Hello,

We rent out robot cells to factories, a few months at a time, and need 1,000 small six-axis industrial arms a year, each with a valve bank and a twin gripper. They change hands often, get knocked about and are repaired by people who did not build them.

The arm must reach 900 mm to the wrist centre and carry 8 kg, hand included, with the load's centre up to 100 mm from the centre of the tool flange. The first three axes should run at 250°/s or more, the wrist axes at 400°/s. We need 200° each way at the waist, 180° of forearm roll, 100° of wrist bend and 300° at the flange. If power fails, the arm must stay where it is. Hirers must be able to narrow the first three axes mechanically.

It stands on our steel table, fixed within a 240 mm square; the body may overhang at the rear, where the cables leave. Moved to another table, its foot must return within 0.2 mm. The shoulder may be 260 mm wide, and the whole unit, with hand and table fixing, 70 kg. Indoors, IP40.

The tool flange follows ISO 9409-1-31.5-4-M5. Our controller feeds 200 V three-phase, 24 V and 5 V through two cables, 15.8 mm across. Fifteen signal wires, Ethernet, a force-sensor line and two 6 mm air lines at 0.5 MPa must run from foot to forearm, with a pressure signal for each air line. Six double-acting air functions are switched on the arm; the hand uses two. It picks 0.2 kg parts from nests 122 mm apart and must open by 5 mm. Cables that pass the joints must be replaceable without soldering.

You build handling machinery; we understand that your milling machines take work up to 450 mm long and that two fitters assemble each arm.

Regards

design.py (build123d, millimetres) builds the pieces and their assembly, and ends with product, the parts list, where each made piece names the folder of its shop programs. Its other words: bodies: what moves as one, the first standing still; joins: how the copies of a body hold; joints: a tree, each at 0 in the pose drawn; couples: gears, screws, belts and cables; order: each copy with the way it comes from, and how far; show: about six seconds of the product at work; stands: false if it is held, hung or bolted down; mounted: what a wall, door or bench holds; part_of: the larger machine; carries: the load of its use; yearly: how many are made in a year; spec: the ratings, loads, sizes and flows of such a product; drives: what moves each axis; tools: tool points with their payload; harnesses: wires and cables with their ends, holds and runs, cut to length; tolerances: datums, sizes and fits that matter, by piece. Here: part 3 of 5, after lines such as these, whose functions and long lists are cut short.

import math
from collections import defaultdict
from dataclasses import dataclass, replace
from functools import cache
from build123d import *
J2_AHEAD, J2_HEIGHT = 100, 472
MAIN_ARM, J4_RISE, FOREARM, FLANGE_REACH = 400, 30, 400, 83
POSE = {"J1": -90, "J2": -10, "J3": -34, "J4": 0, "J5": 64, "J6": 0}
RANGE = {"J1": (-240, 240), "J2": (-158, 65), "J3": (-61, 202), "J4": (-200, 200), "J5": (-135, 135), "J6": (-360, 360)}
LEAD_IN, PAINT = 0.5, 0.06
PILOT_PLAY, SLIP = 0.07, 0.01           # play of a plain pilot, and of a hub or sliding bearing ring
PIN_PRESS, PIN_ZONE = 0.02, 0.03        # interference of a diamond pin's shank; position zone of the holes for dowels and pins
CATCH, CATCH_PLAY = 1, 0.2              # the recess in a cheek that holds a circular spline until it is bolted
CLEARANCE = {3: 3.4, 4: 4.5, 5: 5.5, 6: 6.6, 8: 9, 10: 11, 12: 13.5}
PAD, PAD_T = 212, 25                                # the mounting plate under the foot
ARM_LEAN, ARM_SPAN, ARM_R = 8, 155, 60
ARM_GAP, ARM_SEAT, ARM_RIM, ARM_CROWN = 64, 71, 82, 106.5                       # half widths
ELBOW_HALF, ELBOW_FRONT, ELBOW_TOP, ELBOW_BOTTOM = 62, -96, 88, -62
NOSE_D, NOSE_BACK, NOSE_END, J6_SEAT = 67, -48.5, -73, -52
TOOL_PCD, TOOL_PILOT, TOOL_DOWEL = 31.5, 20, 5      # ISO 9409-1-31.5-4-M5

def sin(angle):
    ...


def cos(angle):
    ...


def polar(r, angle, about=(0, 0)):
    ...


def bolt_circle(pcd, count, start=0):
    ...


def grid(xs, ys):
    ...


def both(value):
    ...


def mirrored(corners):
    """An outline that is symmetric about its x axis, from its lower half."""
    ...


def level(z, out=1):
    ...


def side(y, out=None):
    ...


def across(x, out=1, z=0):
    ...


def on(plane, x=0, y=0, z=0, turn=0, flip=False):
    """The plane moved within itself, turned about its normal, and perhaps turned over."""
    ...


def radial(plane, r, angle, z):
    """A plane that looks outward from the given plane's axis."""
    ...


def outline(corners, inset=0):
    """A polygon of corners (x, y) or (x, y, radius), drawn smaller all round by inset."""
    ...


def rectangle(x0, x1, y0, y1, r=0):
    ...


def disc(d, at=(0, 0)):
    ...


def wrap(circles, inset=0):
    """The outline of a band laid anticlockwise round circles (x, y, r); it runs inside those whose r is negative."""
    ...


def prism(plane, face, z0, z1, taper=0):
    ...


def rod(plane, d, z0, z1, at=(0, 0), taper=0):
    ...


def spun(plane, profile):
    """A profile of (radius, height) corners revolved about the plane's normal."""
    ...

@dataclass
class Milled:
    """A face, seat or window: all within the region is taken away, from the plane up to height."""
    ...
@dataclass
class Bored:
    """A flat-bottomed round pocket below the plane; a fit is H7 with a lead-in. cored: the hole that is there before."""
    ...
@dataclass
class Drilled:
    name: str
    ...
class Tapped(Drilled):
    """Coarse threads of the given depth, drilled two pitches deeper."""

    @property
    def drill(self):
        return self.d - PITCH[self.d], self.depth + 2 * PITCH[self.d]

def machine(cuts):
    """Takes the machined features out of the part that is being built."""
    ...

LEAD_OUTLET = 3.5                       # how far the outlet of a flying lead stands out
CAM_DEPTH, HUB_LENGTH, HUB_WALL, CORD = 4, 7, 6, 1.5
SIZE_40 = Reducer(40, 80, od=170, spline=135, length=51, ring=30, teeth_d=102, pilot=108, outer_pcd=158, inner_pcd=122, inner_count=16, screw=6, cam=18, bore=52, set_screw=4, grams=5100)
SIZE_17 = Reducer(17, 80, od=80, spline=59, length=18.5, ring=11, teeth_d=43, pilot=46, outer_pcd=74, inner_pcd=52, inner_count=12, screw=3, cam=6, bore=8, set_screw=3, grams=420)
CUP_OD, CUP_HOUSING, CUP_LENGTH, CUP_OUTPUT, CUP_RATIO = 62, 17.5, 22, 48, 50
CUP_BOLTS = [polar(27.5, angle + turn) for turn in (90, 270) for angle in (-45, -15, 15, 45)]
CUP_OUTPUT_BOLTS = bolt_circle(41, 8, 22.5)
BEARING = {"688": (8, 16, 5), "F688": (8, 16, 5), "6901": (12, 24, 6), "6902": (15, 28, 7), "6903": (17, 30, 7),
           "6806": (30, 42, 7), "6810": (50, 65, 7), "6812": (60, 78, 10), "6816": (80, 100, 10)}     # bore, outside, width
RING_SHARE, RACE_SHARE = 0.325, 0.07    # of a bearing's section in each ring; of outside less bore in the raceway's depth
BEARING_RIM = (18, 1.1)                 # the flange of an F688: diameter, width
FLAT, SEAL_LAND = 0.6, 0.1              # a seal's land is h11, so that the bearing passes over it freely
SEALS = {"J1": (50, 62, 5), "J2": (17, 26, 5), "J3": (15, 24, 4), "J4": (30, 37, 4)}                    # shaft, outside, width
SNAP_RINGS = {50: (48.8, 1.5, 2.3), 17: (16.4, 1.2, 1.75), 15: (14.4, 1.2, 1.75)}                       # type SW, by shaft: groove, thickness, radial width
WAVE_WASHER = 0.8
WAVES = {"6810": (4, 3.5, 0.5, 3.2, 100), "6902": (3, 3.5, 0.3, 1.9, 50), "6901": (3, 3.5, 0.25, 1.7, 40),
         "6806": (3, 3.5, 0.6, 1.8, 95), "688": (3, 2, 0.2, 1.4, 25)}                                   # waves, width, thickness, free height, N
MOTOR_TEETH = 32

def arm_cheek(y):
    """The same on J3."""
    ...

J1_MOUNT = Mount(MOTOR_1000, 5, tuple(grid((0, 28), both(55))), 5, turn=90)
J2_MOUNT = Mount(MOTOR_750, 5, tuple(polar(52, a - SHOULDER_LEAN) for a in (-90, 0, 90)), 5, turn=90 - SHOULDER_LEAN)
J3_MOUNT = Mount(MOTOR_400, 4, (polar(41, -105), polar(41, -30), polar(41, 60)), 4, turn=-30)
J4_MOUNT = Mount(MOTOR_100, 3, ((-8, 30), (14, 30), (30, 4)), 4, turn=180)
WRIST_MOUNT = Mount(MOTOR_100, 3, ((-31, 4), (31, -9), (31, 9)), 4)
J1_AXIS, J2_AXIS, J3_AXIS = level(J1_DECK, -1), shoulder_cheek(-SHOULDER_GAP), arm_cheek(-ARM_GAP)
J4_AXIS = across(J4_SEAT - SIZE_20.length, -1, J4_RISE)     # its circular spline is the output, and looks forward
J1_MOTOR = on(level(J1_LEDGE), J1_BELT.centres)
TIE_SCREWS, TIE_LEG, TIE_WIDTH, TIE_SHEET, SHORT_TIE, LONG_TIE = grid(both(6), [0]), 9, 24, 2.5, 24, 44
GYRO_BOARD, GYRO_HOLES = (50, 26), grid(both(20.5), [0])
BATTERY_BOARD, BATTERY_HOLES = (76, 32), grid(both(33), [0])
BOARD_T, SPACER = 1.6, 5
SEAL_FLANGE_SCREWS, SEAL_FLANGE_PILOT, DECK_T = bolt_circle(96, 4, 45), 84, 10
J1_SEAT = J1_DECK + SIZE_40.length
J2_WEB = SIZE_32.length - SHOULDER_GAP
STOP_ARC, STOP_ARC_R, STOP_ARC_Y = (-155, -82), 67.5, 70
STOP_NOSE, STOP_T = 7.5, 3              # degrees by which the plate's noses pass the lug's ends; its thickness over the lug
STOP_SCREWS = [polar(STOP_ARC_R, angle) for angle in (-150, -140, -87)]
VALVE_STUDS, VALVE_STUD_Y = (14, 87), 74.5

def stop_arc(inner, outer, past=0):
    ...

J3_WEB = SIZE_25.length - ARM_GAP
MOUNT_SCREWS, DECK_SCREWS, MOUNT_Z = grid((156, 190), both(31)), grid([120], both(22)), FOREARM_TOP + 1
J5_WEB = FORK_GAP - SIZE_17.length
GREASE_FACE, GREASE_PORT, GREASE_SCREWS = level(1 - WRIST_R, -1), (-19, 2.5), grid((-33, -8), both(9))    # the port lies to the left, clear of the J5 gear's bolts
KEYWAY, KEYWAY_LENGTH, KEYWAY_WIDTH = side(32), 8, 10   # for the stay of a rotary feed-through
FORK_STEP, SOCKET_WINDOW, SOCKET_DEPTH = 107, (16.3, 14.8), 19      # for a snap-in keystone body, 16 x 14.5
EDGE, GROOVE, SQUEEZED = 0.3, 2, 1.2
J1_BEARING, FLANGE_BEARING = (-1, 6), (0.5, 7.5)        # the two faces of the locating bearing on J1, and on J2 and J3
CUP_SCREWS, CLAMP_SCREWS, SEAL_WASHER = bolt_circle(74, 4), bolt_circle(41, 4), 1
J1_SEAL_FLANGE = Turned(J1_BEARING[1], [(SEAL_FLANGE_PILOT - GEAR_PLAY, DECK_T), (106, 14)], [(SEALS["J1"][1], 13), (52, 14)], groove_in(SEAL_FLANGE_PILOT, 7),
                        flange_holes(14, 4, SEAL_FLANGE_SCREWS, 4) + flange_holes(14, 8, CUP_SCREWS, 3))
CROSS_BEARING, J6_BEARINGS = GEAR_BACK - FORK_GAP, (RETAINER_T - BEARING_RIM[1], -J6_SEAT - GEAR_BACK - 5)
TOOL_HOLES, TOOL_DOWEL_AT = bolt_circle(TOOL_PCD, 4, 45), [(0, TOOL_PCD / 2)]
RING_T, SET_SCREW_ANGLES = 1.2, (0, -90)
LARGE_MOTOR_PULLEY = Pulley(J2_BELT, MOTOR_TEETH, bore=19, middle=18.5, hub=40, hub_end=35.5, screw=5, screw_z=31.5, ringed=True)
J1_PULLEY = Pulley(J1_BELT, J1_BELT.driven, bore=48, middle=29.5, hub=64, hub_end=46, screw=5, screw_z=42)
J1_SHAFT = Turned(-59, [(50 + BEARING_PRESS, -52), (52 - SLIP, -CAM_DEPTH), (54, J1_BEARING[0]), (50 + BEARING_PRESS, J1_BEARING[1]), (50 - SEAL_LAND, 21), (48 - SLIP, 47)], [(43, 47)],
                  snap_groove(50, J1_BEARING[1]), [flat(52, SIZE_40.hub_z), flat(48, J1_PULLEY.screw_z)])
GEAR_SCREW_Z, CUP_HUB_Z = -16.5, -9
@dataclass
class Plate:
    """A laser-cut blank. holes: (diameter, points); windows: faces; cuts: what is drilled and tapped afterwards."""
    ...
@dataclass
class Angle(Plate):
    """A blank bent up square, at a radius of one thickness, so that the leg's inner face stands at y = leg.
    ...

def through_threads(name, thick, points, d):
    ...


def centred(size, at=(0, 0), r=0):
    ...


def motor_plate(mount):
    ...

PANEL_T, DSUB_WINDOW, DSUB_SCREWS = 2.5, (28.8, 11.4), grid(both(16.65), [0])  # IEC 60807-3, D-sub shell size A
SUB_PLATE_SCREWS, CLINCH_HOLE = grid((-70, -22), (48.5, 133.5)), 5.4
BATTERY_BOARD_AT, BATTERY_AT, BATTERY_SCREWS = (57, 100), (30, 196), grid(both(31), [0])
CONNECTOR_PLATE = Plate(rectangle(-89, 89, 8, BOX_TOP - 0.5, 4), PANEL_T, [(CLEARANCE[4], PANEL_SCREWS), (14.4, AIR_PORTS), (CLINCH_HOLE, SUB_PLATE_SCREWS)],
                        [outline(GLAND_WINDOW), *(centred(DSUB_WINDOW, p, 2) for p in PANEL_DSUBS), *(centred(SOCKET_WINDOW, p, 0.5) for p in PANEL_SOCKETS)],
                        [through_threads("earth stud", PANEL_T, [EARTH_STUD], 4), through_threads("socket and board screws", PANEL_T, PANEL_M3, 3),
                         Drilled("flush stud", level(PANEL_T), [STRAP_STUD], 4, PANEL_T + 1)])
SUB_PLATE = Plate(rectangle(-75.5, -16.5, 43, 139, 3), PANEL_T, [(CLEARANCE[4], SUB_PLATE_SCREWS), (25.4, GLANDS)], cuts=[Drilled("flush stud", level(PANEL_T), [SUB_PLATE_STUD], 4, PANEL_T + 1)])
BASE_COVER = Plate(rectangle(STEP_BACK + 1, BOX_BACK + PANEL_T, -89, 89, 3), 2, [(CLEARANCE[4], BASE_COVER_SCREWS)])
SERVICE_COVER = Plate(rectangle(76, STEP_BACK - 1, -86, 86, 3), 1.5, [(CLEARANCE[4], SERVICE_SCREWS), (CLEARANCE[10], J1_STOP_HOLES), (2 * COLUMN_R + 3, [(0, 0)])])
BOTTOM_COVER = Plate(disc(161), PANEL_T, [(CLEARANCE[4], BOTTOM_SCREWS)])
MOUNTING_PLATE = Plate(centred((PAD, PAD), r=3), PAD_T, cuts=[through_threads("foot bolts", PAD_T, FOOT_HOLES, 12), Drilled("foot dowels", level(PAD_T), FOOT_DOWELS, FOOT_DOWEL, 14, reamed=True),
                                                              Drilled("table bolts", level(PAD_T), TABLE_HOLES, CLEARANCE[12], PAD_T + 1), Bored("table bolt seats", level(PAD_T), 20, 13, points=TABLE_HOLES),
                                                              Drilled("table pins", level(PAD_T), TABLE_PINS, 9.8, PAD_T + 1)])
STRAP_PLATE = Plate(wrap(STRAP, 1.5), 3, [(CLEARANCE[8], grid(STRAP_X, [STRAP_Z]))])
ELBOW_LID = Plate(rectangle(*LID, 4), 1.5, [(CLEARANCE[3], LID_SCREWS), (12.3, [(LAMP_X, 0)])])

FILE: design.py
GREASE_COVER = Plate(rectangle(-37.5, -3.5, -16.5, 16.5, 3), 1.5, [(CLEARANCE[3], GREASE_SCREWS)])
BEARING_CLAMP = Plate(disc(51), 2, [(CLEARANCE[3], CLAMP_SCREWS), (25, [(0, 0)])])
J1_PLATE, J2_PLATE, J3_PLATE, J4_PLATE, WRIST_PLATE = map(motor_plate, (J1_MOUNT, J2_MOUNT, J3_MOUNT, J4_MOUNT, WRIST_MOUNT))
SHORT_BRACKET, LONG_BRACKET = (Angle(rectangle(-TIE_WIDTH / 2, TIE_WIDTH / 2, -5.5, TIE_LEG), TIE_SHEET, [(CLEARANCE[4], TIE_SCREWS)],
                                     leg=TIE_LEG, height=height, window=(14, height - 13, height - 6)) for height in (SHORT_TIE, LONG_TIE))

# the valve bank, outside the main arm's left cover
VALVE_FACE, VALVE_SPACER = arm_cheek(-ARM_CROWN - 5.5), 10
MANIFOLD, MANIFOLD_SCREWS = (-14, 104, 22, 66), grid((-8, 96), (32, 54))
VALVES = [6 + 12 * k for k in range(6)]
VALVE_BRACKET = Angle(rectangle(-108, 14, 8, ARM_R - 0.5 + VALVE_SPACER), 4, leg=ARM_R - 0.5 + VALVE_SPACER, height=45, cuts=[
    through_threads("manifold screws", 4, [(-a, c) for a, c in MANIFOLD_SCREWS], 4),
    Drilled("arm screws", side(ARM_R + 3.5 + VALVE_SPACER), [(-a, VALVE_STUD_Y - ARM_CROWN - 5.5) for a in VALVE_STUDS], CLEARANCE[5], 5)])
SUPPLY_TIES, COIL_TIE = grid((56, -12), [85]), (10, -46)
VALVE_PLATE = Plate(outline([(-54, 0, 10), (-10, -45, 10), (120, -74, 10), (156, -74, 4), (152, 72, 4),
                             *((x + u, y + v, 3) for x, y in SUPPLY_TIES for u, v in ((9, -13), (9, 3), (-9, 3), (-9, -13))), (-54, 48, 10)]), 3,
                    [(CLEARANCE[4], MANIFOLD_SCREWS)], [*(centred((10, 4), (x, y - 5), 1.5) for x, y in SUPPLY_TIES), centred((10, 4), (COIL_TIE[0], COIL_TIE[1] + 5), 1.5)])

# the sensor deck lies over the forearm's left cover, beside the hand's swing: a junction box, and a pressure switch for each of the arm's air lines
SENSOR_BOX, SENSOR_HIGH, SENSOR_Y, DECK_THICK = (112, 172, -70, -42), 20, -56, 4
SENSOR_SCREWS = grid((SENSOR_BOX[0] + 12, SENSOR_BOX[1] - 12), [SENSOR_Y])
SENSOR_THREADS = [(x, -y) for x, y in SENSOR_SCREWS]                # the same from below
SWITCH_BODY, SWITCH_SCREWS, SWITCHES = (28, 22, 17), grid(both(8), [0]), grid((95, 66), [-77])
SWITCH_SEATS = [on(level(DECK_THICK), *SWITCHES[0]), on(level(0), *SWITCHES[1], flip=True)]     # the front one hangs under the deck, clear of the hoses
SENSOR_DECK = Plate(outline([(51, -88, 4), (110, -88, 3), (116, -70, 3), (182, -70, 4), (182, -40, 4), (127.5, -40, 2), (127.5, 29, 4), (112, 29, 4),
                             (112, -40, 3), (90, -62, 6), (51, -62, 4)]), DECK_THICK,
                    [(CLEARANCE[4], DECK_SCREWS + SENSOR_SCREWS), (CLEARANCE[3], [(x + u, y) for x, y in SWITCHES for u, _ in SWITCH_SCREWS])])

# a rotary feed-through takes the air across J6; the stay on its right side lies in a keyway of the wrist's nose and keeps its housing from turning
UNION_D, UNION_ROTOR_D, UNION_LENGTH = 66, 44, 46
STAY_SCREWS = grid((-FLANGE_REACH - 9, -FLANGE_REACH - 29), [0])
TORQUE_STAY = Plate(rectangle(-FLANGE_REACH - 34, NOSE_END + KEYWAY_LENGTH - 1, *both(KEYWAY_WIDTH / 2 - 0.15), 3), 2, [(CLEARANCE[3], STAY_SCREWS)])

# the hand: its plates' x runs forward from the feed-through
TOOL_FACE, ADAPTER, ADAPTER_LENGTH, ADAPTER_FLOOR = across(-FLANGE_REACH, -1), (-23, 23, -56, 30), 30, 8.6
HAND_FACE = TOOL_FACE.offset(UNION_LENGTH)
HAND_TOP = Plane((HAND_FACE.origin.X, 0, ADAPTER[3]), (-1, 0, 0), (0, 0, 1))
HAND_BOTTOM = Plane((HAND_FACE.origin.X, 0, ADAPTER[2]), (-1, 0, 0), (0, 0, -1))
HAND_SCREWS, HAND_T, GRIPPERS = grid((8, 22), both(13)), 6, grid((50, 172), [-23])
GRIPPER_BODY, GRIPPER_WAIST, GRIPPER_SCREWS, GRIPPER_INLETS = (38, 24, 34), 28, grid(both(13), [0]), grid([0], both(5))
GUIDE_TIE = 51
GUIDE_PLATE = Plate(rectangle(1, 62, *ADAPTER[:2], 4), HAND_T, [(CLEARANCE[5], HAND_SCREWS)], [centred((10, 6.5), p, 3) for p in grid([GUIDE_TIE], both(6.5))])
GRIPPER_PLATE = Plate(outline(mirrored([(1, ADAPTER[0], 4), (22, ADAPTER[0], 6), (30, -40, 5), (194, -40, 5)])), HAND_T,
                      [(CLEARANCE[5], HAND_SCREWS), (CLEARANCE[4], [(x + u, y) for x, y in GRIPPERS for u, _ in GRIPPER_SCREWS])], [centred((11, 21), p, 5) for p in GRIPPERS])
GRIPPER_BORE, GRIPPER_BORE_Z = 16, 16
JAW_X, JAW_STROKE, FINGER_SCREWS = 8, 3, grid([0], (3.5, 10))
# a finger in side view, from the jaw's outer face: it is cranked inward and runs out to a point, with a flat that grips
FINGER_LENGTH, FINGER_CRANK, FINGER_ROOT, FINGER_T = 44, 6.5, 4, 6
FINGER = Plate(outline([(0, 0, 0.5), (FINGER_ROOT, 0, 1), (FINGER_ROOT, 19, 6), (1.8 - FINGER_CRANK, FINGER_LENGTH, 0.8), (-FINGER_CRANK, FINGER_LENGTH, 0.5),
                        (-FINGER_CRANK, FINGER_LENGTH - 9, 2), (0, 17, 3)]), FINGER_T,
               cuts=[Drilled("jaw screws", across(FINGER_ROOT, z=FINGER_T / 2), [(v, u) for u, v in FINGER_SCREWS], CLEARANCE[3], FINGER_ROOT + 1)])

GYRO_PCB = Plate(centred(GYRO_BOARD, r=2), BOARD_T, [(3.2, GYRO_HOLES)])
BATTERY_PCB = Plate(centred(BATTERY_BOARD, r=2), BOARD_T, [(3.2, BATTERY_HOLES)])


def make_mounting_plate():
    return MOUNTING_PLATE.part()


def make_connector_plate():
    return CONNECTOR_PLATE.part()


def make_connector_sub_plate():
    return SUB_PLATE.part()


def make_base_cover():
    return BASE_COVER.part()


def make_base_service_cover():
    return SERVICE_COVER.part()


def make_bottom_cover():
    return BOTTOM_COVER.part()


def make_strap():
    return STRAP_PLATE.part()


def make_elbow_service_cover():
    return ELBOW_LID.part()


def make_grease_cover():
    return GREASE_COVER.part()


def make_j1_motor_plate():
    return J1_PLATE.part()


def make_j2_motor_plate():
    return J2_PLATE.part()


def make_j3_motor_plate():
    return J3_PLATE.part()


def make_j4_motor_plate():
    return J4_PLATE.part()


def make_wrist_motor_plate():
    return WRIST_PLATE.part()


def make_short_harness_bracket():
    return SHORT_BRACKET.part()


def make_long_harness_bracket():
    return LONG_BRACKET.part()


def make_bearing_clamp():
    return BEARING_CLAMP.part()


def make_valve_bracket():
    return VALVE_BRACKET.part()


def make_valve_plate():
    return VALVE_PLATE.part()


def make_sensor_deck():
    return SENSOR_DECK.part()


def make_torque_stay():
    return TORQUE_STAY.part()


def make_hose_guide_plate():
    return GUIDE_PLATE.part()


def make_gripper_plate():
    return GRIPPER_PLATE.part()


def make_finger():
    return FINGER.part()


def make_gyro_board():
    return GYRO_PCB.part()


def make_battery_board():
    return BATTERY_PCB.part()


# ================================================================ milled pieces
MOUNT_BLOCK = ((129, -36, MOUNT_Z), (203, 36, MOUNT_Z + 20))
MOUNT_SLOPE = Plane((189, 0, MOUNT_Z + 12), (0, -1, 0), (sin(23), 0, cos(23)))
MOUNT_PORTS, MOUNT_RIDGE, MOUNT_T = grid([140], both(17)), 8, 3
MOUNT_CUTS = [
    Milled("port ridge", level(MOUNT_Z + MOUNT_RIDGE), rectangle(115, 176, -50, 50, 9), 12.5, 16),
    Milled("flange", level(MOUNT_Z + MOUNT_T), outline([(150, -50, 7), (220, -50, 7), (220, -24, 7), (176, -24, 2), (176, 24, 2), (220, 24, 7), (220, 50, 7), (150, 50, 7)]), 17.5, 12),
    Tapped("air ports", level(MOUNT_Z + MOUNT_RIDGE), MOUNT_PORTS, 5, MOUNT_RIDGE + 2),
    Drilled("screw holes", level(MOUNT_Z + MOUNT_T), MOUNT_SCREWS, CLEARANCE[3], MOUNT_T + 0.5),
    Milled("slope", MOUNT_SLOPE, rectangle(-38, 38, -24, 20, 9), 13.5, 16),
    Milled("socket window", MOUNT_SLOPE.offset(-16), centred(DSUB_WINDOW, r=3.2), 16, 6),
    Tapped("socket screws", MOUNT_SLOPE, DSUB_SCREWS, 3, 7),
]
ADAPTER_BLOCK = ((ADAPTER[0], ADAPTER[2], -1), (ADAPTER[1], ADAPTER[3], ADAPTER_LENGTH))
ADAPTER_CUTS = [
    Milled("pocket", level(ADAPTER_FLOOR), rectangle(-18, 18, ADAPTER[2] + 14, ADAPTER[3] - 12, 8.5), ADAPTER_LENGTH - ADAPTER_FLOOR, 16),
    Milled("flange face", level(0, -1), rectangle(-60, 60, -70, 90), 1, 63),
    Bored("pilot bore", level(0, -1), TOOL_PILOT, ADAPTER_FLOOR + 1, True),
    Drilled("flange screws", level(0, -1), TOOL_HOLES, CLEARANCE[5], ADAPTER_FLOOR + 1),
    Drilled("dowel", level(0, -1), [(0, -TOOL_PCD / 2)], TOOL_DOWEL, 6, reamed=True),
    *(Tapped("plate screws", Plane(HAND_FACE.location.inverse() * plane.location), HAND_SCREWS, 5, 9) for plane in (HAND_TOP, HAND_BOTTOM)),
]
# the stop plate straddles its lug, and a nose at each end reaches to 1 from the elbow's side
STOP_REACH = STOP_ARC_Y - ELBOW_HALF - 1
STOP_RECESS = [(*polar(r, angle), 7) for r, angle in ((44, STOP_ARC[0] - 0.7), (104, STOP_ARC[0] - 0.7), (104, STOP_ARC[1] + 0.7), (44, STOP_ARC[1] + 0.7))]
STOP_PLATE = Plate(stop_arc(ARM_R + 1.5, STOP_ARC_R + 6.5, STOP_NOSE), STOP_REACH + STOP_T, cuts=[
    Milled("lug recess", level(STOP_REACH, -1), outline([(x, -y, r) for x, y, r in STOP_RECESS]), STOP_REACH, 12),
    Drilled("screw holes", level(STOP_REACH, -1), [(x, -y) for x, y in STOP_SCREWS], CLEARANCE[4], STOP_T + 0.5)])


def milled(block, cuts):
    low, high = map(Vector, block)
    with BuildPart() as part:
        with Locations(low):
            Box(*(high - low), align=Align.MIN)
        machine(cuts)
    return part.part


def make_j3_stop_plate():
    return STOP_PLATE.part()


def make_connector_mount():
    return milled(MOUNT_BLOCK, MOUNT_CUTS)


def make_tool_adapter():
    return milled(ADAPTER_BLOCK, ADAPTER_CUTS)


# ================================================================ bought parts
CAP_HEAD = {3: (5.5, 2.5), 4: (7, 3), 5: (8.5, 4), 6: (10, 5), 8: (13, 6), 12: (18, 10)}     # ISO 4762: head, key
PAN_HEAD = {3: (5.6, 2.4), 4: (8, 3.1)}                                                      # ISO 7045: head, height
BUTTON_HEAD = {3: (5.7, 1.65, 2), 4: (7.6, 2.2, 2.5), 8: (14, 4.4, 5)}                       # ISO 7380: head, height, key
WASHER = {4: (4.3, 9, 0.8), 5: (5.3, 10, 1), 12: (13, 24, 2.5)}                              # ISO 7089
STUD_LENGTH, NUT_T = 15, 3.2                                                                 # flush self-clinching stud M4; ISO 4032 M4
TOOTHED_WASHER = 0.5                                                                         # DIN 6798 A, pressed flat


def hexagon(across_flats):
    return outline(bolt_circle(across_flats / cos(30), 6))


def ring(inside, outside, z0, z1):
    return spun(Plane.XY, [(inside / 2, z0), (outside / 2, z0), (outside / 2, z1), (inside / 2, z1)])

def block(x0, x1, y0, y1, z0, z1, r=0):
    return prism(Plane.XY, rectangle(x0, x1, y0, y1, r), z0, z1)


def unit(solids, hollows=()):
    with BuildPart() as part:
        add(solids)
        if hollows:
            add(hollows, mode=Mode.SUBTRACT)
    return part.part


def shank(d, length):
    return [(0, -length), (0.4 * d, -length), (d / 2, 0.1 * d - length), (d / 2, 0)]


def make_cap_screw(d, length):
    head, key = CAP_HEAD[d]
    return unit([spun(Plane.XY, [*shank(d, length), (head / 2, 0), (head / 2, 0.9 * d), (head / 2 - 0.1 * d, d), (0, d)])], [prism(Plane.XY, hexagon(key), 0.45 * d, d)])


def make_pan_screw(d, length):
    head, high = PAN_HEAD[d]
    cross = [Rot(0, 0, turn) * block(-0.5 * d, 0.5 * d, -0.12 * d, 0.12 * d, 0.4 * high, high) for turn in (0, 90)]
    return unit([spun(Plane.XY, [*shank(d, length), (head / 2, 0), (head / 2, 0.45 * high), (0.3 * head, high), (0, high)])], cross)


def make_button_screw(d, length):
    head, high, key = BUTTON_HEAD[d]
    return unit([spun(Plane.XY, [*shank(d, length), (head / 2, 0), (head / 2, 0.2 * high), (0.42 * head, 0.6 * high), (0.22 * head, high), (0, high)])], [prism(Plane.XY, hexagon(key), 0.35 * high, high)])


def with_washer(screw, outside, thick):
    """A screw whose washer is captive under its head."""
    return unit([Pos(0, 0, thick) * screw, rod(Plane.XY, outside, 0, thick)])


def make_set_screw(d, length):
    return unit([spun(Plane.XY, [*shank(d, length), (0, 0)])], [prism(Plane.XY, hexagon(d / 2), -d / 2, 0)])


def make_washer(d):
    return ring(*WASHER[d][:2], 0, WASHER[d][2])


def make_dowel(d, length):
    return spun(Plane.XY, [(0, 0), (d / 2 - 0.5, 0), (d / 2, 0.5), (d / 2, length - 0.5), (d / 2 - 0.5, length), (0, length)])


def make_diamond_pin(d, length, play):
    """Its shank is pressed in, and its head is relieved to two lands on the x axis, so it takes up an error in the distance to the round pin, along y."""
    relief = prism(Plane.XY, disc(2 * d) - outline([(0.62 * d, 0), (0, 0.4 * d), (-0.62 * d, 0), (0, -0.4 * d)]), length / 2, length)
    shank, head = (d + PIN_PRESS) / 2, (d - play) / 2
    profile = [(0, 0), (shank - LEAD_IN, 0), (shank, LEAD_IN), (shank, length / 2), (head, length / 2), (head, length - LEAD_IN), (head - LEAD_IN, length), (0, length)]
    return unit([spun(Plane.XY, profile)], [relief])


def make_inner_ring(code):
    bore, outside, width = BEARING[code]
    r = (bore + RING_SHARE * (outside - bore)) / 2
    return spun(Plane.XY, [(bore / 2, 0), (bore / 2, width), (r, width), *raceway(r, width / 2, RACE_SHARE * (outside - bore)), (r, 0)])


def make_outer_ring(code):
    # with its seals and its row of balls, drawn as a ridge that runs in the inner ring's raceway
    bore, outside, width = BEARING[code]
    r, land = (bore + RING_SHARE * (outside - bore)) / 2 + 0.05, outside - RING_SHARE * (outside - bore)
    balls = spun(Plane.XY, [(land / 2, 0.3), (land / 2, width - 0.3), (r, width - 0.3), *raceway(r, width / 2, RACE_SHARE * (outside - bore)), (r, 0.3)])
    return unit([ring(land, outside, 0, width), balls, *[ring(land, BEARING_RIM[0], 0, BEARING_RIM[1])] * code.startswith("F")])


def make_wave_washer(code):
    # drawn as the room that it takes when squeezed, without its waves
    return ring(BEARING[code][1] - 0.4 - 2 * WAVES[code][1], BEARING[code][1] - 0.4, 0, WAVE_WASHER)


def make_snap_ring(shaft):
    groove, thick, width = SNAP_RINGS[shaft]
    return unit([ring(groove, groove + 2 * width, 0, thick)], [block(0, shaft, -1.5, 1.5, 0, thick)])


def make_o_ring(bore):
    with BuildPart() as part:
        Torus((bore + CORD) / 2, CORD / 2)
    return part.part


def make_shaft_seal(shaft, outside, width):
    lip, case = shaft / 2 - 0.2, outside / 2 + 0.1
    return spun(Plane.XY, [(case, 0), (case, width), (lip + 0.6, width), (lip, 1.2), (lip + 0.5, 0.4), (lip + 1.6, 0.4), (lip + 1.8, width - 1.2), (case - 1.2, width - 1.2), (case - 1.2, 0)])


def make_belt(belt):
    """The belt's back, from the driven pulley at the origin to the motor on x."""
    wheels = [(0, 0, belt.outside(belt.driven) / 2), (belt.centres, 0, belt.outside(MOTOR_TEETH) / 2)]
    return unit([prism(Plane.XY, wrap(wheels, -0.3 * belt.pitch), -belt.width / 2, belt.width / 2)], [prism(Plane.XY, wrap(wheels), -belt.width, belt.width)])


def motor_section(m):
    """The motor's square body, its corners cut back for the key."""
    half = m.square / 2
    return rectangle(-half, half, -half, half).cut(*(disc(2 * (m.screw + 5), p) for p in bolt_circle(m.pcd + 9, 4, 45)), *(disc(m.square / 4, p) for p in grid(both(half), both(half)))).face()


def make_motor(m):
    half = m.square / 2
    solids = [block(-half, half, -half, half, -m.ear, 0, m.screw + 1), rod(Plane.XY, m.pilot, 0, 2.5), prism(Plane.XY, motor_section(m), -m.stator, -m.ear),
              prism(m.power_socket, centred((12, 14 if m.leads else 0.2 * m.square + 6)), -3, (LEAD_OUTLET - 1) * m.leads)]
    return unit(solids, [rod(Plane.XY, m.shaft + 0.06, -m.stator, 3), rod(Plane.XY, half + 1, 7 - m.stator, -11), *(rod(Plane.XY, CLEARANCE[m.screw], -m.ear, 0, p) for p in m.bolts)])


def make_rotor(m):
    """Shaft, magnets, brake disc and code disc."""
    back = -m.stator - m.brake
    return unit([rod(Plane.XY, m.shaft, back - 7, m.shaft_length), rod(Plane.XY, m.square / 2, 7.1 - m.stator, -11.1), rod(Plane.XY, 0.65 * m.square, -m.stator - 6, -m.stator - 3),
                 rod(Plane.XY, 0.5 * m.square, back - 7, back - 6)], [block(m.shaft / 2 - FLAT, m.shaft, -m.shaft, m.shaft, m.shaft_length - 14, m.shaft_length)])


def make_brake(m):
    return unit([prism(Plane.XY, motor_section(m), -m.brake, 0)], [rod(Plane.XY, m.shaft + 2, -m.brake, 0), rod(Plane.XY, 0.65 * m.square + 2, -6.2, -2.8)])


def make_encoder(m):
    r = m.square / 2 - 2
    cap = spun(Plane.XY, [(0, -m.encoder), (r - 1, -m.encoder, 3), (r, 0), (0, 0)])
    return unit([cap, rod(m.encoder_lead.offset(-m.stator - m.brake), 8, -2, 0) if m.leads else block(r - 4, r + 3, -8.5, 8.5, -11, -3)], [rod(Plane.XY, 2 * r - 8, 4 - m.encoder, 0)])


def raceway(r, z, depth):
    return [(r, z + depth), (r - depth, z), (r, z - depth)]


def race(g):
    """The height and depth of the cross roller raceway, and the thickness of the flexspline's flange."""
    flange = round(g.size / 8 + 0.4, 1)
    return -g.length + (g.ring + flange) / 2, 0.22 * (g.ring - flange), flange


def spline_thread(g):
    return 2 * g.screw + (2 if g.size > 17 else 0.5)


def make_circular_spline(g):
    (z, depth, flange), r, teeth = race(g), g.spline / 2, g.teeth_d / 2 + 0.05
    low, band = -g.length + flange + 0.5, -CAM_DEPTH - g.cam - 1
    profile = [(g.pilot / 2, 0), (r, 0), *raceway(r, z, depth), (r, low), (teeth + 1.5, low), (teeth + 1.5, band), (teeth, band), (teeth, -2.5), (g.pilot / 2, -2.5)]
    return unit([spun(Plane.XY, profile)], [rod(Plane.XY, g.screw, -spline_thread(g), 0, p) for p in g.inner_bolts])


def make_output_bearing(g):
    (z, depth, flange), r = race(g), g.spline / 2 + 0.05
    profile = [(g.od / 2, g.ring - g.length), (r, g.ring - g.length), *raceway(r, z, depth), (r, flange - g.length), (g.od / 2, flange - g.length)]
    return unit([spun(Plane.XY, profile)], [rod(Plane.XY, CLEARANCE[g.screw], -g.length, 0, p) for p in g.outer_bolts])


def make_flexspline(g):
    flange, r, seal, z = race(g)[2], g.teeth_d / 2 - 0.05, g.o_ring / 2, -g.length
    profile = [(r, -3), (r - 0.8, -3), (r - 0.8, z + 0.8), (g.spline / 2 - 1, z + 0.8), (g.spline / 2 - 1, z), (seal, z), (seal, z + SQUEEZED), (seal + GROOVE, z + SQUEEZED),
               (seal + GROOVE, z), (g.od / 2, z), (g.od / 2, z + flange), (g.spline / 2 - 1, z + flange), (g.spline / 2 - 2, z + 1.6), (r, z + 1.6)]
    return unit([spun(Plane.XY, profile)], [rod(Plane.XY, CLEARANCE[g.screw], z, 0, p) for p in g.outer_bolts])


def wave_generator(od, bore, top, cam, hub_z, screw, boss=0):
    hub = bore / 2 + HUB_WALL
    solids = [ring(bore, od, top - cam, top), ring(bore, 2 * hub, 2 * hub_z - top + cam, top - cam), *([ring(bore, bore + 2.5, top, top + boss)] if boss else [])]
    return unit(solids, [rod(radial(Plane.XY, hub, angle, hub_z), screw, -HUB_WALL - 1, 1) for angle in SET_SCREW_ANGLES])


def make_wave_generator(g):
    return wave_generator(g.teeth_d - 1.8, g.bore, -CAM_DEPTH, g.cam, g.hub_z, g.set_screw, 2.5 if g is SIZE_17 else 0)


def make_cup_spline():
    r = CUP_OUTPUT / 2 + 0.05
    profile = [(CUP_OD / 2, 0), (21.55, 0), (21.55, -7), (r, -7), *raceway(r, -14.5, 1.2), (r, -CUP_HOUSING), (CUP_OD / 2, -CUP_HOUSING)]
    return unit([spun(Plane.XY, profile)], [rod(Plane.XY, CLEARANCE[3], -CUP_HOUSING, 0, p) for p in CUP_BOLTS])


def make_cup_flexspline():
    r, pilot = CUP_OUTPUT / 2, (TOOL_PILOT - PILOT_PLAY) / 2
    profile = [(0, -13), (20.7, -13), (20.7, -0.5), (21.45, -0.5), (21.45, -12.5), (r, -12.5), *raceway(r, -14.5, 1.2), (r, -CUP_LENGTH), (pilot, -CUP_LENGTH), (pilot, -CUP_LENGTH - 2), (0, -CUP_LENGTH - 2)]
    return unit([spun(Plane.XY, profile)], [rod(Plane.XY, 3, -CUP_LENGTH, 6.5 - CUP_LENGTH, p) for p in CUP_OUTPUT_BOLTS])


def make_cup_wave_generator():
    return wave_generator(41.3, 8, -1, 5, CUP_HUB_Z, 3, 1 + J6_BEARINGS[0])


def make_lock_nut(thread, across_flats, high):
    return unit([prism(Plane.XY, hexagon(across_flats), 0, high)], [rod(Plane.XY, thread, 0, high)])


def make_insert_nut():
    """ISO 10511, M4."""
    return unit([make_lock_nut(4, 7, 3.2), spun(Plane.XY, [(2, 3.2), (3.3, 3.2), (2.8, 5), (2, 5)])])


def make_clinch_nut():
    return unit([ring(4, CLINCH_HOLE, -0.9, 0), ring(4, 7.9, 0, 2)])


def make_earth_stud():
    return spun(Plane.XY, [*((r, -z) for r, z in shank(4, STUD_LENGTH)), (0, 0)])


def make_grease_plug():
    return unit([spun(Plane.XY, [*shank(5, 5), (4.25, 0), (4.25, 3), (0, 3)])], [prism(Plane.XY, hexagon(3), 0.5, 3)])


def make_cable_gland():
    body = spun(Plane.XY, [(8, -11), (12.5, -11), (12.5, 0), (15, 0), (15, 37, 5), (8, 37)])
    return unit([body, prism(Plane.XY, hexagon(32), 0, 6), prism(Plane.XY, hexagon(32), 15, 31)], [rod(Plane.XY, 16, -11, 37)])


def make_bulkhead_fitting():
    return unit([rod(Plane.XY, 14, -13, 0), prism(Plane.XY, hexagon(16), 0, 5), rod(Plane.XY, 13, 5, 13), rod(Plane.XY, 10, -16, 16)], [rod(Plane.XY, 4, -16, 16), rod(Plane.XY, 6, -16, -2), rod(Plane.XY, 6, 2, 16)])


TWIN_PITCH, BRANCH_LENGTH = 8, 20       # inside the arm each 6 mm air line runs as two 4 mm hoses, which bear the joints' twist


def make_plug_in_branch():
    return unit([rod(Plane.XY, 6, -14, 0), block(-TWIN_PITCH, TWIN_PITCH, -4.2, 4.2, 0, BRANCH_LENGTH, 4)],
                [rod(Plane.XY, 4, -14, 4), block(-5, 5, -1.5, 1.5, 3, 6), *(rod(Plane.XY, 2.5, 5, BRANCH_LENGTH, (x, 0)) for x in both(TWIN_PITCH / 2))])


def make_branch_elbow():
    """Low swivel elbow, M5 to two 4 mm tubes along x."""
    return unit([rod(Plane.XY, 5, -3.5, 0), prism(Plane.XY, hexagon(8), 0, 9.8), block(3, 16, -TWIN_PITCH, TWIN_PITCH, 1, 9.4, 2)],
                [rod(Plane.XY, 2.5, -3.5, 5.2), rod(across(0, z=5.2), 3, 0, 6), block(5, 8, -5, 5, 3.5, 6.9), *(Pos(Y=y) * rod(across(0, z=5.2), 2.5, 7, 16) for y in both(TWIN_PITCH / 2))])


def make_elbow_fitting():
    """Low swivel elbow, M5 to a 6 mm tube along x."""
    return unit([rod(Plane.XY, 5, -3.5, 0), prism(Plane.XY, hexagon(8), 0, 9.8), rod(across(0, z=5.2), 9.2, 0, 16)], [rod(Plane.XY, 2.5, -3.5, 5.2), rod(across(0, z=5.2), 4, 0, 16)])


DSUB_SHELL, DSUB_BODY = [(-12.3, 4, 2), (-11, -4, 2), (11, -4, 2), (12.3, 4, 2)], (27.5, 10.7)
POST_TOP, POST_THREAD, HOOD_EAR = 6, 6, 22      # over the panel; the length of a jack post's stud


def make_dsub(pins=False):
    """With pins, the shell is a shroud that takes the other kind's shell."""
    solids = [block(-19.6, 19.6, -6.25, 6.25, 0, 1, 1), prism(Plane.XY, outline(DSUB_SHELL, -0.7 * pins), 1, 7), prism(Plane.XY, centred(DSUB_BODY, r=2.6), -5, 0)]
    shroud = unit([prism(Plane.XY, outline(DSUB_SHELL, -0.2), 1, 7)], [rod(Plane.XY, 1, 1, 6.5, (1.37 * k, 1.42 if k % 2 else -1.42)) for k in range(-7, 8)])
    return unit(solids, [*(rod(Plane.XY, 3.2, 0, 1, p) for p in DSUB_SCREWS), *[shroud] * pins])


def make_jack_post():
    return unit([prism(Plane.XY, hexagon(4.75), 1, POST_TOP), spun(level(1), [*shank(3, POST_THREAD), (0, 0)])], [rod(Plane.XY, 3, 1.8, POST_TOP)])


def make_shorting_plug():
    half = [(19.5, POST_TOP), (19.5, HOOD_EAR), (13, HOOD_EAR), (9, 42, 3)]
    hood = prism(Plane.XZ, outline([*half, *((-x, *rest) for x, *rest in half[::-1])]), -7.5, 7.5)
    return unit([hood, prism(Plane.XY, outline(DSUB_SHELL, -0.7), 1.3, POST_TOP)], [prism(Plane.XY, outline(DSUB_SHELL, -0.1), 1, 7.2), *(rod(Plane.XY, 3.2, 0, HOOD_EAR, p) for p in DSUB_SCREWS)])


def make_jackscrew():
    return unit([spun(level(HOOD_EAR), [*shank(3, HOOD_EAR - 2.6), (2.6, 0), (2.6, 20), (3, 20), (3, 32, 1), (0, 32)])], [])


RJ45_MOUTH = mirrored([(-5.5, -5.95), (1.4, -5.95), (1.4, -3.15), (3, -3.15), (3, -2.05), (5.5, -2.05)])      # IEC 60603-7, with the stepped notch for the latch


def make_snap_socket(mouth):
    """A panel socket of keystone size with a lip and a sprung barb at each end, for a wall of 2.5."""
    w, h = SOCKET_WINDOW[0] / 2 - 0.15, SOCKET_WINDOW[1] / 2 - 0.15
    barbs = prism(Plane.XZ, outline([(-w - 0.6, -2.75), (-w + 0.2, -6), (w - 0.2, -6), (w + 0.6, -2.75)]), -2, 2)
    slits = [block(x - 0.25, x + 0.25, -h, h, -8, -0.5) for x in both(w - 0.85)]
    return unit([block(-w - 1.5, w + 1.5, -h, h, 0, 1.5, 1), block(-w, w, -h, h, -SOCKET_DEPTH, 0, 0.5), barbs], [prism(Plane.XY, mouth, -12.5, 1.5), *slits])


def make_lamp():
    return spun(Plane.XY, [(0, -14), (6, -14), (6, 0), (8, 0), (8, 2), (7, 2), (7, 6.5, 4), (0, 6.5)])


def make_battery_unit():
    return unit([block(-35, 35, -8, 8, 0, 1.5, 2), block(-26.5, 26.5, -8.5, 8.5, 0, 10, 1), rod(across(0, z=9.5), 14.5, -25, 25)], [rod(Plane.XY, 3.4, 0, 2, p) for p in BATTERY_SCREWS])


VALVE_KNEES = [on(side(MANIFOLD[2] - 4, -1), *p) for p in grid(VALVES, (6, 17))]
VALVE_PORTS = [Plane(knee.origin, z_dir=(-0.55, -0.85, 1)).offset(8) for knee in VALVE_KNEES]    # 45 degree swivel elbows
SUPPLY_PORT = Plane((81, MANIFOLD[2] - 9, 13), (1, 0, 0), (0, -1, 0))


def make_valve_manifold():
    fittings = [*(rod(knee, 9, -5, 3.5) for knee in VALVE_KNEES), *(rod(port, 7.5, -8, 0) for port in VALVE_PORTS), rod(SUPPLY_PORT, 11, -10, 0)]
    return unit([block(*MANIFOLD, 0, 25, 2), block(MANIFOLD[0] - 16, MANIFOLD[0] + 1, 30, 56, 2, 24, 3), *fittings], [rod(Plane.XY, d, z, 25, p) for p in MANIFOLD_SCREWS for d, z in ((CLEARANCE[4], 0), (8, 23))])


def make_solenoid_valve():
    return unit([block(-5.7, 5.7, 22, 50, 0, 17, 1), block(-5.4, 5.4, 50, 76, 0, 21, 1.5), rod(Plane.XY, 5, 17, 18.5, (0, 44))])


def make_silencer():
    return spun(Plane.XY, [(0, 0), (3.5, 0), (3.5, 26), (4.5, 26), (4.5, 52, 2), (0, 52)])


SENSOR_SOCKETS = [on(level(SENSOR_HIGH + 3), SENSOR_BOX[0] + x, SENSOR_Y + y) for x, y in grid((12, 30, 48), both(7))]
FITTING_LENGTH = 14
SWITCH_PORT, SWITCH_LEAD = (on(across(SWITCH_BODY[0] / 2 + reach, z=SWITCH_BODY[2] / 2), y) for reach, y in ((FITTING_LENGTH, 0), (0, -8)))


def make_sensor_box():
    return unit([block(*SENSOR_BOX, 0, SENSOR_HIGH, 4), *(rod(socket, 10, -4, 0) for socket in SENSOR_SOCKETS)],
                [*(rod(Plane.XY, 4, 0, 8, p) for p in SENSOR_SCREWS), *(socket * ring(5.5, 8, -3, 0) for socket in SENSOR_SOCKETS)])


def make_pressure_switch():
    """With a display and two keys in its face."""
    length, width, high = SWITCH_BODY
    return unit([prism(Plane.XY, centred((length, width), r=2.5), 0, high), *(rod(level(high), 4, 0, 1, p) for p in grid(both(6), [6]))],
                [prism(level(high), centred((20, 9), (0, -3.5), 1), -0.6, 0), rod(SWITCH_PORT.offset(-FITTING_LENGTH), 5, -4, 0), *(rod(Plane.XY, 3, 0, 6, p) for p in SWITCH_SCREWS)])


def make_straight_fitting():
    """M5 to a 6 mm tube."""
    return unit([rod(Plane.XY, 5, -3.5, 0), prism(Plane.XY, hexagon(10), 0, 6), rod(Plane.XY, 9.6, 0, FITTING_LENGTH)], [rod(Plane.XY, 2.5, -3.5, FITTING_LENGTH)])


# the feed-through is drawn on the tool flange's face, with x to the left and y up
INLET_KNEE, INLET_LEG = on(across(40, z=27), -8), 16
UNION_INLET = Plane(INLET_KNEE.origin, z_dir=(1, 0.6, -0.65)).offset(INLET_LEG)
INLET_TUBES = [*bolt_circle(6, 3), *bolt_circle(15, 9)]
UNION_OUTLETS = [on(level(UNION_LENGTH + ADAPTER_FLOOR + 6), *p) for p in grid(both(4.2), both(4.2))]
STAY_SEAT = Plane(TOOL_FACE.location.inverse() * KEYWAY.location)


def make_union_housing():
    r, front = UNION_ROTOR_D / 2 + 0.05, UNION_LENGTH - 1.5
    profile = [(r, 1), (UNION_D / 2, 1, 1), (UNION_D / 2, front, 1), (r, front), *raceway(r, UNION_LENGTH / 2, 1.2)]
    return unit([spun(Plane.XY, profile)], [prism(STAY_SEAT, centred((400, 40)), 0, 5), *(rod(STAY_SEAT, 3, -7, 0, p) for p in STAY_SCREWS)])


def make_union_inlet():
    knee = spun(INLET_KNEE, [(0, -18), (12, -18), (12, 12, 11), (0, 12)])
    return unit([knee, rod(UNION_INLET, 21, -INLET_LEG, 0), rod(UNION_INLET, 24, -4, -1)], [rod(Plane.XY, UNION_D, 0, 2 * UNION_LENGTH)])


def make_union_rotor():
    """ISO 9409-1-31.5-4-M5 at both ends; the front pilot reaches through the adapter and carries the four outlets."""
    r, pilot, nose = UNION_ROTOR_D / 2, (TOOL_PILOT - PILOT_PLAY) / 2, UNION_LENGTH + ADAPTER_FLOOR
    profile = [(0, nose), (pilot, nose), (pilot, UNION_LENGTH), (r, UNION_LENGTH), *raceway(r, UNION_LENGTH / 2, 1.2), (r, 0), (pilot, 0), (pilot, -3), (0, -3)]
    pin = rod(level(UNION_LENGTH), TOOL_DOWEL - 0.03, 0, 5, *TOOL_DOWEL_AT)
    dowel_slot = prism(on(Plane.XY, *TOOL_DOWEL_AT[0]), SlotOverall(TOOL_DOWEL + 1, TOOL_DOWEL + 0.03, 90), 0, 6)
    return unit([spun(Plane.XY, profile), pin, *(rod(outlet, 7.6, -6, 0) for outlet in UNION_OUTLETS)],
                [dowel_slot, *(rod(Plane.XY, CLEARANCE[5], 0, UNION_LENGTH, p) for p in TOOL_HOLES)])


GRIPPER_PORTS = [on(level(-HAND_T - 4), *p, flip=True) for p in GRIPPER_INLETS]


def make_gripper():
    """The body narrows toward its jaws and has two sensor grooves in each side; its fittings stand up through the plate."""
    (w, d, h), travel = GRIPPER_BODY, JAW_X + 3
    half = [(w / 2, 0), (w / 2, 14, 3), (GRIPPER_WAIST / 2, 24, 3), (GRIPPER_WAIST / 2, h, 1)]
    guide = [block(-travel, travel, -8.05, 8.05, h - 8.05, h - 2.95), block(-travel, travel, -5.05, 5.05, h - 4, h),
             rod(across(0, z=GRIPPER_BORE_Z), GRIPPER_BORE, -5, 5), block(-5, 5, 0.9, 5.1, GRIPPER_BORE_Z, h - 7)]
    grooves = [prism(Plane.XY, centred((3, 4), p), 0, 22) for p in grid(both(8), both(d / 2))]
    return unit([prism(Plane.XZ, outline([*half, *((-x, *rest) for x, *rest in half[::-1])]), *both(d / 2)), *(rod(port, 8, -HAND_T - 5, 0) for port in GRIPPER_PORTS)],
                [*guide, *grooves, *(rod(Plane.XY, 4, 0, 8, p) for p in GRIPPER_SCREWS)])


JAW_FACE = Plane((JAW_X + 3, 0, GRIPPER_BODY[2] + 1), (0, 1, 0), (1, 0, 0))
FINGER_SEAT = Plane(JAW_FACE.origin + Vector(0, FINGER_T / 2), (1, 0, 0), (0, -1, 0))


def make_gripper_jaw(driven):
    h = GRIPPER_BODY[2]
    rack = [block(JAW_STROKE - JAW_X - 3, JAW_X + 3, 0.1, 8, h - 8, h - 3), block(JAW_X - 3, JAW_X + 3, 0.1, 5, h - 4, h)]
    piston = [rod(across(0, z=GRIPPER_BORE_Z), GRIPPER_BORE - 0.1, -1, 4), block(-1, 4, 1, 5, GRIPPER_BORE_Z, h - 7)] * driven
    return unit([*rack, *piston, block(JAW_X - 3, JAW_X + 3, -5, 5, h - 1.8, h + 14)], [rod(JAW_FACE, 3, -6, 0, p) for p in FINGER_SCREWS])


LINK = {"base": Pos(0, 0, PAD_T)}
LINK["shoulder"] = LINK["base"] * Rot(0, 0, POSE["J1"])
LINK["arm"] = LINK["shoulder"] * Pos(-J2_AHEAD, 0, J2_HEIGHT) * Rot(0, POSE["J2"], 0)
LINK["elbow"] = LINK["arm"] * Pos(0, 0, MAIN_ARM) * Rot(0, POSE["J3"], 0)
LINK["forearm"] = LINK["elbow"] * Pos(-FOREARM, 0, J4_RISE) * Rot(-POSE["J4"], 0, 0)
LINK["wrist"] = LINK["forearm"] * Rot(0, POSE["J5"], 0)
LINK["flange"] = LINK["wrist"] * Rot(-POSE["J6"], 0, 0)
base, shoulder, arm, elbow, forearm, wrist, flange = (lambda plane=Plane.XY, frame=frame: Plane(frame * plane.location) for frame in LINK.values())

PLACES, BODIES, JOINS, JOINTS, COUPLES, FASTENERS = defaultdict(list), {link: [] for link in LINK}, [], [], [], {}
MOTORS, TIES, SOCKETS, EARTHS = {}, {}, {}, {}


def numbers(vector):
    return [round(v, 6) for v in vector]


def put(piece, body, planes, travel=40):
    """A step that fits a copy of the piece on each plane, coming down the plane's normal (up it, if travel is negative)."""
    planes, names = planes if isinstance(planes, list) else [planes], []
    for plane in planes:
        PLACES[piece].append(plane.location)
        names.append(f"{piece}-{len(PLACES[piece])}")
    BODIES.setdefault(body, []).extend(names)
    return coming({"put": names}, planes[0], travel)


def coming(step, plane, travel):
    return {**step, "from": numbers(plane.z_dir * math.copysign(1, travel)), "travel": abs(travel)}


def led(step, *moves):
    """The step's copies come in by several straight moves, listed from their place outward."""
    return {"put": step["put"], "path": [numbers(move) for move in moves]}


def last(piece):
    return f"{piece}-{len(PLACES[piece])}"


def together(*steps):
    return {**steps[0], "put": [name for step in steps for name in step["put"]]}


def joined(step, other, how):
    JOINS.extend([name, other, how] for name in step["put"])
    return step


def group(name, steps, plane, travel):
    return [{"group": name, "steps": [{"put": steps[0]["put"]}, *steps[1:]]}, coming({"put": [f"@{name}"]}, plane, travel)]


def screws(kind, d, length, body, plane, points, z=0):
    # set screws, and cap screws on gears, motors and links, go in with medium threadlocker, which is not listed
    piece = f"{kind} screw M{d}x{length}"
    FASTENERS[piece] = {"bought": {"Cap": "ISO4762", "Pan": "ISO7045", "Button": "ISO7380", "Set": "ISO4026"}[kind] + f" M{d}x{length}"}
    return put(piece, body, [on(plane, *p, z) for p in points], length + 2)


def washers(d, body, plane, points, z=0):
    FASTENERS[f"Washer M{d}"] = {"bought": f"ISO7089 M{d}"}
    return put(f"Washer M{d}", body, [on(plane, *p, z) for p in points], 8)


def nuts(body, plane, points, z):
    return put("Lock nut M4", body, [on(plane, *p, z) for p in points], 10)


def set_screws(d, body, plane, bore, outside, z):
    """The first bears on the shaft's flat."""
    length = {3: 4, 4: 6, 5: 8}[d]
    return [{**screws("Set", d, length, body, radial(plane, bore / 2 - sunk + length, angle, z), [(0, 0)]), "travel": (outside - bore) / 2 + 2} for angle, sunk in zip(SET_SCREW_ANGLES, (FLAT, 0))]


def bearing(code, plane, z, shaft, housing, travel, held="press"):
    """A ball bearing from z upward. shaft and housing: each ring's body, and the copy that it is fast to, or None if it slides. held."""
    rings = [(put(f"Bearing {code} {which} ring", body, plane.offset(z), travel), seat, how) for which, (body, seat), how in (("inner", shaft, "press"), ("outer", housing, held))]
    return together(*(joined(step, seat, how) if seat else step for step, seat, how in rings))


def o_ring(bore, body, plane, travel):
    return put(f"O-ring {bore:g}x{CORD:g}", body, plane, travel)


def hinge(name, parent, child, plane, **more):
    JOINTS.append({"name": name, "type": "hinge", "on": parent, "moves": child, "at": numbers(plane.origin), "axis": numbers(plane.z_dir), **more})


for name, parent, child, plane in [("J1", "base", "shoulder", base(level(J1_SEAT - 16))), ("J2", "shoulder", "arm", arm(side(J2_WEB - 12, 1))), ("J3", "arm", "elbow", elbow(side(J3_WEB - 10, 1))),
                                   ("J4", "elbow", "forearm", elbow(J4_AXIS.offset(-20))), ("J5", "forearm", "wrist", wrist(side(J5_WEB + 6))), ("J6", "wrist", "flange", wrist(across(J6_SEAT - 14, -1)))]:
    hinge(name, parent, child, plane, range=[end - POSE[name] for end in RANGE[name]])


def reducer(joint, g, ring_body, ring_plane, spline_body, spline_plane, bolt, bolts=None):
    """The gear takes its O-ring on the bench, where grease holds that in its groove, and is bolted by its flexspline."""
    # the circular spline's face is bedded in liquid gasket, which is not listed
    parts = together(put(f"{joint} flexspline", ring_body, ring_plane), put(f"{joint} cross roller bearing", ring_body, ring_plane), put(f"{joint} circular spline", spline_body, spline_plane))
    return [*group(f"{joint} gear", [parts, o_ring(g.o_ring, ring_body, ring_plane.offset(SQUEEZED / 2 - g.length), -8)], ring_plane, 120),
            screws("Cap", g.screw, bolt, ring_body, ring_plane, bolts or g.outer_bolts, g.ring - g.length)]


def into_fork(name, steps, axis, way):
    """A link slides between the cheeks clear of its seat, then moves along the axis until the recess holds its circular spline."""
    built, step = group(name, steps, axis, 1)
    return [built, led(step, axis.z_dir * -(CATCH + 0.4), way)]


def input_cam(joint, g, link, plane, ratio):
    """The wave generator, on the joint's input shaft."""
    body = f"{joint} input"
    hinge(body, link, body, plane)
    COUPLES.append({"follows": body, "drive": joint, "ratio": ratio, "between": [f"{joint} wave generator-1", f"{joint} flexspline-1"], "unit": True})
    return [put(f"{joint} wave generator", body, plane, -80), *set_screws(g.set_screw, body, plane, g.bore, g.bore + 2 * HUB_WALL, g.hub_z)]


def input_bearing(joint, code, plane, z, link, travel, bonded_to=None):
    """It is pressed on the input shaft by its inner ring, up to a collar."""
    return bearing(code, plane, z, (f"{joint} input", f"{joint} input shaft-1"), (link, bonded_to), travel, "glue")


def located_shaft(joint, code, link, plane, faces):
    """The input shaft with its locating bearing and snap ring."""
    body = f"{joint} input"
    return [put(f"{joint} input shaft", body, plane), input_bearing(joint, code, plane, faces[0], link, 55), put(f"Snap ring {BEARING[code][0]}", body, plane.offset(faces[1]), 50)]


def shaft_seal(joint, link, floor, seat):
    """It is pressed home against the floor of its bore, with its lip toward the grease."""
    return joined(put(f"{joint} shaft seal", link, floor.offset(-SEALS[joint][2]), -45), f"{seat}-1", "press")


def sealed_flange(joint, piece, turned, link, plane):
    """A flange with its lip seal and O-ring."""
    return group(piece, [put(piece, link, plane), shaft_seal(joint, link, plane.offset(turned.inside[-2][1]), piece), flange_o_ring(turned, link, plane)], plane, 60)


def flange_o_ring(turned, link, plane):
    return o_ring(int(turned.groove[0]), link, plane.offset(turned.groove[1] + GROOVE / 2), -15)


def pulley(piece, p, body, plane, travel=35):
    return [put(piece, body, plane, travel), *set_screws(p.screw, body, plane, p.bore, p.screwed, p.screw_z)]


def motor_unit(joint, link, plane, mount, plate, wheel, p, driven, driven_plane, belt, shaft=None):
    """Motor, plate and pulley, built on the bench and clamped in the link; then the belt."""
    m, rotor, behind = mount.motor, f"{joint} motor", mount is J4_MOUNT
    face, seat = on(plane, turn=mount.turn), on(plane, z=mount.thick, flip=True) if behind else plane
    guide = "Large guide ring" if p.belt.pitch == 5 else "Small guide ring"
    steps = [together(put(f"Motor {m.watts} W stator", link, face), put(f"Motor {m.watts} W rotor", rotor, face),
                      put(f"Motor {m.watts} W brake", link, face.offset(-m.stator)), put(f"Motor {m.watts} W encoder", link, face.offset(-m.stator - m.brake))),
             coming(put(plate, link, seat), face, 45), screws("Cap", m.screw, m.ear + mount.thick, link, on(face, flip=True), m.bolts, m.ear),
             *group(f"{joint} motor pulley", [put(wheel, rotor, face), joined(put(guide, rotor, face.offset(p.faces[0] - RING_T), -8), last(wheel), "press"),
                                              joined(put(guide, rotor, face.offset(p.faces[1]), 15), last(wheel), "press")], face, 40),
             *set_screws(p.screw, rotor, face, p.bore, p.screwed, p.screw_z)]
    MOTORS[joint] = (m, face, last(f"Motor {m.watts} W stator"), last(f"Motor {m.watts} W rotor"), last(f"Motor {m.watts} W encoder"))
    middle = face.offset(p.middle).origin
    centre = driven_plane.origin + face.z_dir * (middle - driven_plane.origin).dot(face.z_dir)
    # the belt is endless, of toothed polyurethane with steel cords: it is slipped over the pulleys, not wound, and tensioned in the plate's slots
    band = {"put": put(belt, link, Plane(centre, middle - centre, face.z_dir))["put"], "in_place": "wound"}
    hinge(rotor, link, rotor, face)
    COUPLES.append({"follows": rotor, "drive": shaft or f"{joint} input", "between": [last(wheel), last(driven)], "belt": last(belt)})
    return [*group(f"{joint} motor unit", steps, face, -130 if behind else 150), washers(mount.screw, link, seat, mount.slots, mount.thick),
            screws("Cap", mount.screw, 2 * mount.thick + 4, link, seat, mount.slots, mount.thick + WASHER[mount.screw][2]), band]


def tie_bracket(name, size, link, plane, hanging=False):
    """A harness bracket on a bare seat, whose two screws can also take the link's earth wires; a hanging one reaches through the wall that it is screwed to."""
    foot = on(plane, z=TIE_SHEET, turn=180, flip=True) if hanging else plane
    step, bolts = coming(put(f"{size} harness bracket", link, foot), plane, 90), screws("Cap", 4, 10, link, plane, TIE_SCREWS, TIE_SHEET)
    TIES[name] = (step["put"][0], foot.offset((SHORT_TIE if size == "Short" else LONG_TIE) - 4))
    EARTHS[name] = [(copy, on(plane, *p, TIE_SHEET, turn=90 if hanging else -90)) for copy, p in zip(bolts["put"], TIE_SCREWS)]
    return [step, bolts]


def earth_screws(name, link, plane, points, turn=0):
    seats = [on(plane, *p, turn=turn) for p in points]
    steps = [put("Toothed washer M4", link, seats, 8), screws("Cap", 4, 8, link, plane, points, TOOTHED_WASHER)]
    EARTHS[name] = [(copy, seat.offset(TOOTHED_WASHER)) for copy, seat in zip(steps[1]["put"], seats)]
    return steps


def earth_stud(name, sheet, plane):
    """A stud whose head lies flush in the sheet's far face. A nut on a toothed washer bonds it, and the wire's ring goes between that and a lock nut."""
    stud, seat = joined(put("Earth stud", "base", plane, -20), sheet, "press"), plane.offset(PANEL_T + TOOTHED_WASHER + NUT_T)
    EARTHS[name] = [(stud["put"][0], seat)]
    return [stud, put("Toothed washer M4", "base", plane.offset(PANEL_T), 15), put("Nut M4", "base", seat.offset(-NUT_T), 15), nuts("base", seat, [(0, 0)], 0)]


def board(piece, link, plane, holes, length=12):
    return [put("Board spacer", link, [on(plane, *p) for p in holes], 10), put(piece, link, plane.offset(SPACER), 20), screws("Pan", 3, length, link, plane, holes, SPACER + BOARD_T)]


def lid(piece, plate, link, plane, kind="Pan", d=4, length=8):
    return [put(piece, link, plane), screws(kind, d, length, link, plane, plate.holes[0][1], plate.thick)]


def earthed(kind, d, length, link, plane, points, thick):
    """The screws of a coated steel cover: a captive toothed washer under each head cuts through the coat, and bonds the cover to the bare threads."""
    return put(f"{kind} screw with toothed washer M{d}x{length}", link, [on(plane, *p, thick) for p in points], length + 2)


def cover_screws(cover, length, link, plane):
    return screws("Pan", cover.screw, length, link, plane, [s[:2] for s in cover.screws], cover.screws[0][2])


def covered(piece, cover, length, link, plane):
    seat = plane.offset(PAINT)
    return [put(piece, link, seat, 50), cover_screws(cover, length, link, seat)]


def socket(name, piece, link, plane, travel=25):
    step = put(piece, link, plane, travel)
    SOCKETS[name] = (step["put"][0], plane)
    return step


def dsub(name, piece, link, plane):
    return [socket(name, piece, link, plane), put("Jack post", link, [on(plane, *p) for p in DSUB_SCREWS], POST_THREAD + 2)]


def dowels(link, plane, points, seat):
    # m6 pins are driven into H7 holes, and shut in by the piece that they locate; the round pin and the holes are drawn at 5.00
    return joined(together(*(put(pin, link, on(plane, *p, -5), 15) for pin, p in zip(("Dowel", "Diamond pin"), points))), seat, "press")

def joint_1():
    axis = base(J1_AXIS)
    spindle = [*located_shaft("J1", "6810", "base", axis, J1_BEARING), put("J1 bearing cup", "base", axis, -70),
               *input_cam("J1", SIZE_40, "base", axis, SIZE_40.ratio), input_bearing("J1", "6810", axis, J1_SHAFT.start, "shoulder", -20)]
    head = [put("Shoulder", "shoulder", shoulder()), joined(put("J1 cable sleeve", "shoulder", axis), "Shoulder-1", "press"),
            put("Wave washer 6810", "shoulder", axis.offset(J1_SHAFT.start - WAVE_WASHER), 120),
            *reducer("J1", SIZE_40, "shoulder", shoulder(J1_AXIS), "base", axis, 40),
            *group("J1 input", spindle, axis, 120)]
    steps = [put("Base", "base", base()), *group("shoulder", head, axis, -110), screws("Cap", 6, 20, "base", axis, SIZE_40.inner_bolts, DECK_T),
             *sealed_flange("J1", "J1 seal flange", J1_SEAL_FLANGE, "base", axis), screws("Cap", 4, 12, "base", axis, SEAL_FLANGE_SCREWS, J1_SEAL_FLANGE.end),
             put("Sealing screw M3x16", "base", [on(axis, *p, J1_SEAL_FLANGE.end) for p in CUP_SCREWS], 18),
             *pulley("J1 pulley", J1_PULLEY, "J1 input", axis, 200)]
    drive = motor_unit("J1", "base", base(J1_MOTOR), J1_MOUNT, "J1 motor plate", "Large motor pulley", LARGE_MOTOR_PULLEY, "J1 pulley", axis, "J1 belt")
    drive[1] = led(drive[1], (0, 0, 9), (130, 0, 0))
    return steps + drive
